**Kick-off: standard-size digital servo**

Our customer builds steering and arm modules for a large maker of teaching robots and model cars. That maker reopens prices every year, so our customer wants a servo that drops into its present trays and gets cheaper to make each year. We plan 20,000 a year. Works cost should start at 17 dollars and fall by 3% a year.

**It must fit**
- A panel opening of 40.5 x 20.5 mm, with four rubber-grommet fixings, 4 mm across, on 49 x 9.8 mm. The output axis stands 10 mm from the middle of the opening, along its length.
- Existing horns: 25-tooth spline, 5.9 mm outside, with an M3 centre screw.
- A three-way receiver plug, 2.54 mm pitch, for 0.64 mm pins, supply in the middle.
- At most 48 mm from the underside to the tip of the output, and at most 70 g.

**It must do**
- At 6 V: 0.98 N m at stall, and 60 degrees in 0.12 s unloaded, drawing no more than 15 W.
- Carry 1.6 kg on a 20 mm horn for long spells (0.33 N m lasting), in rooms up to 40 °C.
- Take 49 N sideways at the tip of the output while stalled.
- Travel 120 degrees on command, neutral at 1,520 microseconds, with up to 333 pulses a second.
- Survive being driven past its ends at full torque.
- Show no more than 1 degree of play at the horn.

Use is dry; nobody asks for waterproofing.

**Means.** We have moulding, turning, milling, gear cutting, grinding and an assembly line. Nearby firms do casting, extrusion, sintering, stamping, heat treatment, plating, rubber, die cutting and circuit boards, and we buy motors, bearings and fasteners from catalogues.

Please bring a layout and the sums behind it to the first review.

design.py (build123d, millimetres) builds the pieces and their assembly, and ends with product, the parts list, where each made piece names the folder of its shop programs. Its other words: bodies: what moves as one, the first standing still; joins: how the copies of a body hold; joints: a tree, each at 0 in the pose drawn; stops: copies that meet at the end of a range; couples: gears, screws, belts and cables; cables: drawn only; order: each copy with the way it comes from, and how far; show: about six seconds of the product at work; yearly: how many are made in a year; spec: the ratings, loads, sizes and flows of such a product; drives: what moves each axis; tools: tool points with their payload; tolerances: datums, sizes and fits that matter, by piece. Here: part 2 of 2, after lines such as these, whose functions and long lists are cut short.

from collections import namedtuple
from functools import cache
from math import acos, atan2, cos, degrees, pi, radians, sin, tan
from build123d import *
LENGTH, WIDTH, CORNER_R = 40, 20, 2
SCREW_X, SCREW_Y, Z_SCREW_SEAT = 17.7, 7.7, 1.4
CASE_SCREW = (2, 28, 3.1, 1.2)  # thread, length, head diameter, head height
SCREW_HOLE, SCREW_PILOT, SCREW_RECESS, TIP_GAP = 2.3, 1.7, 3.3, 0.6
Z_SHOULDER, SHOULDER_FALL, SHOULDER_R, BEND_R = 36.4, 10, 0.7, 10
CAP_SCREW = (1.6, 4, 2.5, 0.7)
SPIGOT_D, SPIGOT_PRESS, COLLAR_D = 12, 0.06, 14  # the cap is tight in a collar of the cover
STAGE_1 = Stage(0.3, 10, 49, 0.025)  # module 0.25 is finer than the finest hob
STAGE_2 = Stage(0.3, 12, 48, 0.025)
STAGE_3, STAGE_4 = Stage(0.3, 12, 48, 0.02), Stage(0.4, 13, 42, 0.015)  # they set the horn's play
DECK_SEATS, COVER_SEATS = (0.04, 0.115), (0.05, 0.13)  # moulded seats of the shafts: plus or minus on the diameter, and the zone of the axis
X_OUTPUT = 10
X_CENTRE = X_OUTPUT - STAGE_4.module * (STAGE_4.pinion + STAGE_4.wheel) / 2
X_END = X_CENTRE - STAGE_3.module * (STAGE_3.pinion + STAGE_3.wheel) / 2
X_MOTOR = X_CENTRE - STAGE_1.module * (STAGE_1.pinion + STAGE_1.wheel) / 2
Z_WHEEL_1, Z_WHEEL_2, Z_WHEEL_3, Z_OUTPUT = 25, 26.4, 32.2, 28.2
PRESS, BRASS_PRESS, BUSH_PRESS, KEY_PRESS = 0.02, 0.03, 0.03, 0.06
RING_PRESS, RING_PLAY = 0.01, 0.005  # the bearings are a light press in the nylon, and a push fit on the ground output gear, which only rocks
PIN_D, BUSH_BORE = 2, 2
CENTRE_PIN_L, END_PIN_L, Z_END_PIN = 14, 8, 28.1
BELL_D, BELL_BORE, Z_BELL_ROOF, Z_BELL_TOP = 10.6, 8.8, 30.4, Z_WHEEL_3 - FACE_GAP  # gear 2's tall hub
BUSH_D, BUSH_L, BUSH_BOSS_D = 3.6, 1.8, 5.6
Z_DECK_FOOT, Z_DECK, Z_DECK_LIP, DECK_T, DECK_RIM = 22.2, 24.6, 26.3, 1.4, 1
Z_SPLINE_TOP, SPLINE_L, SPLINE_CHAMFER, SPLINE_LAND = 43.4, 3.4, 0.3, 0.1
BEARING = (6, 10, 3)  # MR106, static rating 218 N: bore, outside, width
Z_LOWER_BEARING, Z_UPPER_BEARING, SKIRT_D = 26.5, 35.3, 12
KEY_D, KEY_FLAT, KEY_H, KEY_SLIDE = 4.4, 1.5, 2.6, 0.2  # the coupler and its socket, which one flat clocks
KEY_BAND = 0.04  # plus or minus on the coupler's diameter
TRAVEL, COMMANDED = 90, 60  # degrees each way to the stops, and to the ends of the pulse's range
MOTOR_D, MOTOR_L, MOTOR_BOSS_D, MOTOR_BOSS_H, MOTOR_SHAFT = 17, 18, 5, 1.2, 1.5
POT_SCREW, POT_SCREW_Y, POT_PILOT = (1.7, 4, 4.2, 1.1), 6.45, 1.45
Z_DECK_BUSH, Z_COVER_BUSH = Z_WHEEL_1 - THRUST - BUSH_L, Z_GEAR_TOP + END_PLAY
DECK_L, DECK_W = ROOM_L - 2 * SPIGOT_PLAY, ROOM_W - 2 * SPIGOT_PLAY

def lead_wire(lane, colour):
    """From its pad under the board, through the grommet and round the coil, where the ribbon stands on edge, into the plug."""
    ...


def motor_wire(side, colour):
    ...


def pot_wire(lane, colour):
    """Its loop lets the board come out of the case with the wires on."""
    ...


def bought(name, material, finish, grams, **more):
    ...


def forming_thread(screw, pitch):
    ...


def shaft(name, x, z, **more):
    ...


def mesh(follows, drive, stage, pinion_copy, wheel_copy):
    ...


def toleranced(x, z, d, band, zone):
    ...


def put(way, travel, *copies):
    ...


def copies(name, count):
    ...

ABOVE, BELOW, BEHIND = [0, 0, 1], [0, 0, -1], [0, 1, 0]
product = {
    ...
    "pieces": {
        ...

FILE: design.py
        "Centre pin": bought("hardened dowel pin 2 h6 x 14, steel", "hardened steel, 60 HRC", "ground steel", 0.34),
        "End pin": bought("hardened dowel pin 2 h6 x 8, steel", "hardened steel, 60 HRC", "ground steel", 0.2),
        "Stop pin": bought("slotted spring pin ISO 8752 1.5 x 5, heavy duty, 1.58 kN", "spring steel", "oiled spring steel", 0.04),
        "Plug": bought("three-way servo plug 2.54 mm, 3 A, with crimped sockets", "plastic", "black plastic", 0.6),
        "Case screw": bought("thread-forming pan head screw 2 x 28, cross recess", "steel", "blackened steel", 0.7, threads=forming_thread(CASE_SCREW, 0.6)),
        "Cap screw": bought("thread-forming pan head screw 1.6 x 4, cross recess", "steel", "blackened steel", 0.08, threads=forming_thread(CAP_SCREW, 0.5)),
        "Potentiometer screw": bought("thread-forming washer head screw 1.7 x 4, cross recess", "steel", "zinc steel", 0.16, threads=forming_thread(POT_SCREW, 0.5)),
        "Motor screw": {"bought": "ISO7045 M1.6x4"},
    },
    "bodies": {
        "case": ["Middle case-1"],
        "output": ["Output gear-1", "Stop pin-1", "Coupler-1", "Potentiometer shaft-1", "Upper bearing inner ring-1", "Lower bearing outer ring-1"],
        "gear 3": ["Third wheel-1", "Third pinion-1"],
        "gear 2": ["Second wheel-1", "Second pinion-1"],
        "gear 1": ["First wheel-1", "First pinion-1"],
        "rotor": ["Motor shaft-1", "Motor pinion-1"],
    },
    "joins": [
        ["Motor pinion-1", "Motor shaft-1", "press"],
        ["First pinion-1", "First wheel-1", "press"],
        ["Second pinion-1", "Second wheel-1", "press"],
        ["Third pinion-1", "Third wheel-1", "press"],
        ["Stop pin-1", "Output gear-1", "press"],
        ["Coupler-1", "Output gear-1", "press"],
        ["Upper bearing outer ring-1", "Bearing cap-1", "press"],
        ["Lower bearing inner ring-1", "Gear deck-1", "press"],
        ["Bearing cap-1", "Gear cover-1", "press"],
        ["End pin-1", "Gear deck-1", "press"],  # loose in the widest moulded seats, and then shut in by the cover
        ["Pin bush-1", "Gear deck-1", "press"],
        ["Pin bush-2", "Gear cover-1", "press"],
        ["Pin bush-3", "Gear cover-1", "press"],
        *[[screw, "Motor-1", "glue"] for screw in copies("Motor screw", 2)],  # thread locker
        ["Motor-1", "Middle case-1", "glue"],  # heat-conducting silicone, 1 W/(m K), in the cradle
        ["Label-1", "Gear cover-1", "glue"],
        ["Insulating pad-1", "Bottom cover-1", "glue"],
    ],
    # The moulds are tuned to the seats that set the gears' centres, and to the coupler's grip.
    "tolerances": {
        "Gear deck": {"datums": [[X_CENTRE, WIDTH / 4, Z_DECK], [X_CENTRE, 0, Z_DECK_BUSH + BUSH_L / 2], [X_OUTPUT, DECK_W / 2, Z_DECK]], "features": [
            toleranced(X_OUTPUT, Z_LOWER_BEARING + BEARING[2] / 2, BEARING[0] + RING_PRESS, *DECK_SEATS),
            toleranced(X_CENTRE, Z_DECK_BUSH + BUSH_L / 2, BUSH_D - BUSH_PRESS, *DECK_SEATS),
            toleranced(X_END, (Z_END_PIN + Z_BELL_ROOF) / 2, PIN_D - PRESS, *DECK_SEATS),
            toleranced(X_MOTOR, Z_DECK_FOOT + MOTOR_BOSS_H / 2, MOTOR_BOSS_D - PRESS, *DECK_SEATS)]},
        "Gear cover": {"datums": [[SCREW_X - SCREW_PILOT, SCREW_Y, Z_DECK], [X_CENTRE, 0, Z_COVER_BUSH + BUSH_L / 2]], "features": [
            toleranced(X_OUTPUT, Z_COVER_BUSH + BUSH_L / 2, SPIGOT_D - SPIGOT_PRESS, *COVER_SEATS),
            *[toleranced(x, Z_COVER_BUSH + BUSH_L / 2, BUSH_D - BUSH_PRESS, *COVER_SEATS) for x in (X_CENTRE, X_END)]]},
        "Bearing cap": {"datums": [[X_OUTPUT, COLLAR_D / 2, Z_SHOULDER], [X_OUTPUT, SPIGOT_D / 2, Z_COVER_BUSH + BUSH_L / 2]], "features": [
            toleranced(X_OUTPUT, Z_COVER_BUSH + BUSH_L / 2, SPIGOT_D, *COVER_SEATS),
            toleranced(X_OUTPUT, Z_UPPER_BEARING + BEARING[2] / 2, BEARING[1] - RING_PRESS, *COVER_SEATS)]},
        "Coupler": {"features": [{"at": [0, 0, KEY_H / 2], "d": KEY_D + KEY_PRESS, "size": [-KEY_BAND, KEY_BAND]}]},
    },
    "joints": [
        shaft("output", X_OUTPUT, Z_UPPER_BEARING, range=[-TRAVEL, TRAVEL]),  # from stop to stop; the pulse commands the middle 120 degrees
        shaft("gear 3", X_CENTRE, Z_WHEEL_3),
        shaft("gear 2", X_END, Z_BELL_TOP),
        shaft("gear 1", X_CENTRE, Z_WHEEL_1),
        shaft("rotor", X_MOTOR, Z_DECK_FOOT),
    ],
    "stops": [{"joint": "output", "at": end * TRAVEL, "between": ["Stop pin-1", "Gear cover-1"]} for end in (-1, 1)],
    "couples": [
        mesh("gear 3", "output", STAGE_4, "Third pinion-1", "Output gear-1"),
        mesh("gear 2", "gear 3", STAGE_3, "Second pinion-1", "Third wheel-1"),
        mesh("gear 1", "gear 2", STAGE_2, "First pinion-1", "Second wheel-1"),
        mesh("rotor", "gear 1", STAGE_1, "Motor pinion-1", "First wheel-1"),
    ],
    # Lead and bridge pass 2.5 A at 6 V, for 5.9 mN m. 253 : 1, at 66% from a standstill, turns that and 21200 rpm into 0.98 N m and 60 degrees in 0.12 s.
    "drives": [{"joint": "output", "by": ["Motor-1", "Motor shaft-1"], "rated": 0.33, "peak": 0.98, "speed": 500, "brake": False}],
    "tools": [{"on": "Output gear-1", "at": [X_OUTPUT, 0, Z_SPLINE_TOP], "payload_kg": 1.6}],  # it hangs on a horn, 20 mm off the axis
    # Rail VBAT: 4.8 to 6 V from the receiver, 2.5 A at stall, by the lead's red and brown wires (24 AWG) to J1.
    # Rail +3V3: regulator U2, 10 mA, for the controller U1 and the potentiometer.
    # Command: the pulse comes by the orange wire to J1.3, and through R5 to U1.
    # Motor: the bridge Q1 to Q4 (5 A), each gate on an output of its own from U1, with dead time; two 26 AWG wires from J2 to its tags.
    # While the potentiometer stands still, U1 brings the bridge down to 34% on-time at most, after a delay to be found by test.
    # Potentiometer: three 30 AWG wires from RV1's pads to its tags; U1 reads the wiper.
    # There is no brake, fan or stop button: cutting the supply stops the servo.
    "cables": [
        lead_wire(-1, "#5a3420"), lead_wire(0, "red"), lead_wire(1, "orange"),
        motor_wire(1, "red"), motor_wire(-1, "black"),
        pot_wire(-1, "red"), pot_wire(0, "white"), pot_wire(1, "black"),
    ],
    "order": [
        {"group": "gear 1", "steps": [{"put": ["First wheel-1"]}, put(ABOVE, 5, "First pinion-1")]},
        {"group": "gear 2", "steps": [{"put": ["Second wheel-1"]}, put(ABOVE, 5, "Second pinion-1")]},
        {"group": "gear 3", "steps": [{"put": ["Third wheel-1"]}, put(BELOW, 5, "Third pinion-1")]},
        {"group": "motor", "steps": [{"put": ["Motor-1", "Motor shaft-1"]}, put(ABOVE, 5, "Motor pinion-1")]},
        {"group": "output", "steps": [{"put": ["Output gear-1"]}, put(ABOVE, 15, "Stop pin-1"), put(BELOW, 10, "Coupler-1")]},
        {"group": "gear cover", "steps": [{"put": ["Gear cover-1"]}, put(BELOW, 15, "Pin bush-2", "Pin bush-3")]},
        {"group": "cap", "steps": [{"put": ["Bearing cap-1"]}, put(BELOW, 6, "Upper bearing inner ring-1", "Upper bearing outer ring-1")]},
        {"group": "deck", "steps": [
            {"put": ["Gear deck-1"]},
            put(ABOVE, 10, "Pin bush-1", "End pin-1"),
            put(ABOVE, 8, "Lower bearing inner ring-1", "Lower bearing outer ring-1"),
            put(BELOW, 18, "Potentiometer-1", "Potentiometer shaft-1"),  # with its three wires soldered on
            put(BELOW, 8, *copies("Potentiometer screw", 2)),
            put(BEHIND, 20, "@gear 1"),
            put(ABOVE, 16, "Centre pin-1"),
            put(BELOW, 14, "@motor"),
            put(ABOVE, 16, *copies("Motor screw", 2))]},
        {"group": "bottom", "steps": [{"put": ["Bottom cover-1"]}, put(ABOVE, 8, "Insulating pad-1")]},
        {"put": ["Middle case-1"]},
        put(ABOVE, 25, "@deck"),  # the motor's can is coated with the silicone first
        put(ABOVE, 14, "@gear 2"),  # teeth and pins are greased as they go in
        put(ABOVE, 18, "@output"),  # the potentiometer's flat and the stop pin both face the end of the case: mid-travel
        put(ABOVE, 18, "@gear 3"),
        put(ABOVE, 22, "@gear cover"),
        put(ABOVE, 10, "@cap"),
        put(ABOVE, 12, *copies("Cap screw", 2)),
        # The board comes with the motor's wires and the lead, on which the grommet is threaded. The potentiometer's wires
        # hang out of the case and are soldered to it first; the motor's tags stand below the case, and follow once it is in.
        put(BELOW, 10, "Control board-1", "Grommet-1"),
        put(BELOW, 12, "@bottom"),
        put(BELOW, 32, *copies("Case screw", 4)),
        put(ABOVE, 8, "Label-1"),
        put(ABOVE, 10, "Plug-1"),  # it comes crimped on the lead, which is soldered to the board before that goes in
    ],
    "show": [
        {"move": {"output": COMMANDED}, "seconds": 1},
        {"move": {"output": -COMMANDED}, "seconds": 1.8},
        {"move": {"output": COMMANDED / 2}, "seconds": 1.4},
        {"move": {"output": -COMMANDED / 2}, "seconds": 1},
        {"move": {"output": 0}, "seconds": 0.8},
    ],
    "spec": {
        "size": [54, None, Z_SPLINE_TOP], "grams": 56, "volts": 6, "watts": 15,
        "mates": [["Output gear-1", "M3"]],
        "loads": [{"joint": "output", "newton_metres": 0.98}, {"on": "Output gear-1", "newtons": 49, "way": [0, 1, 0], "at": [X_OUTPUT, 0, Z_SPLINE_TOP]}],
    },
}
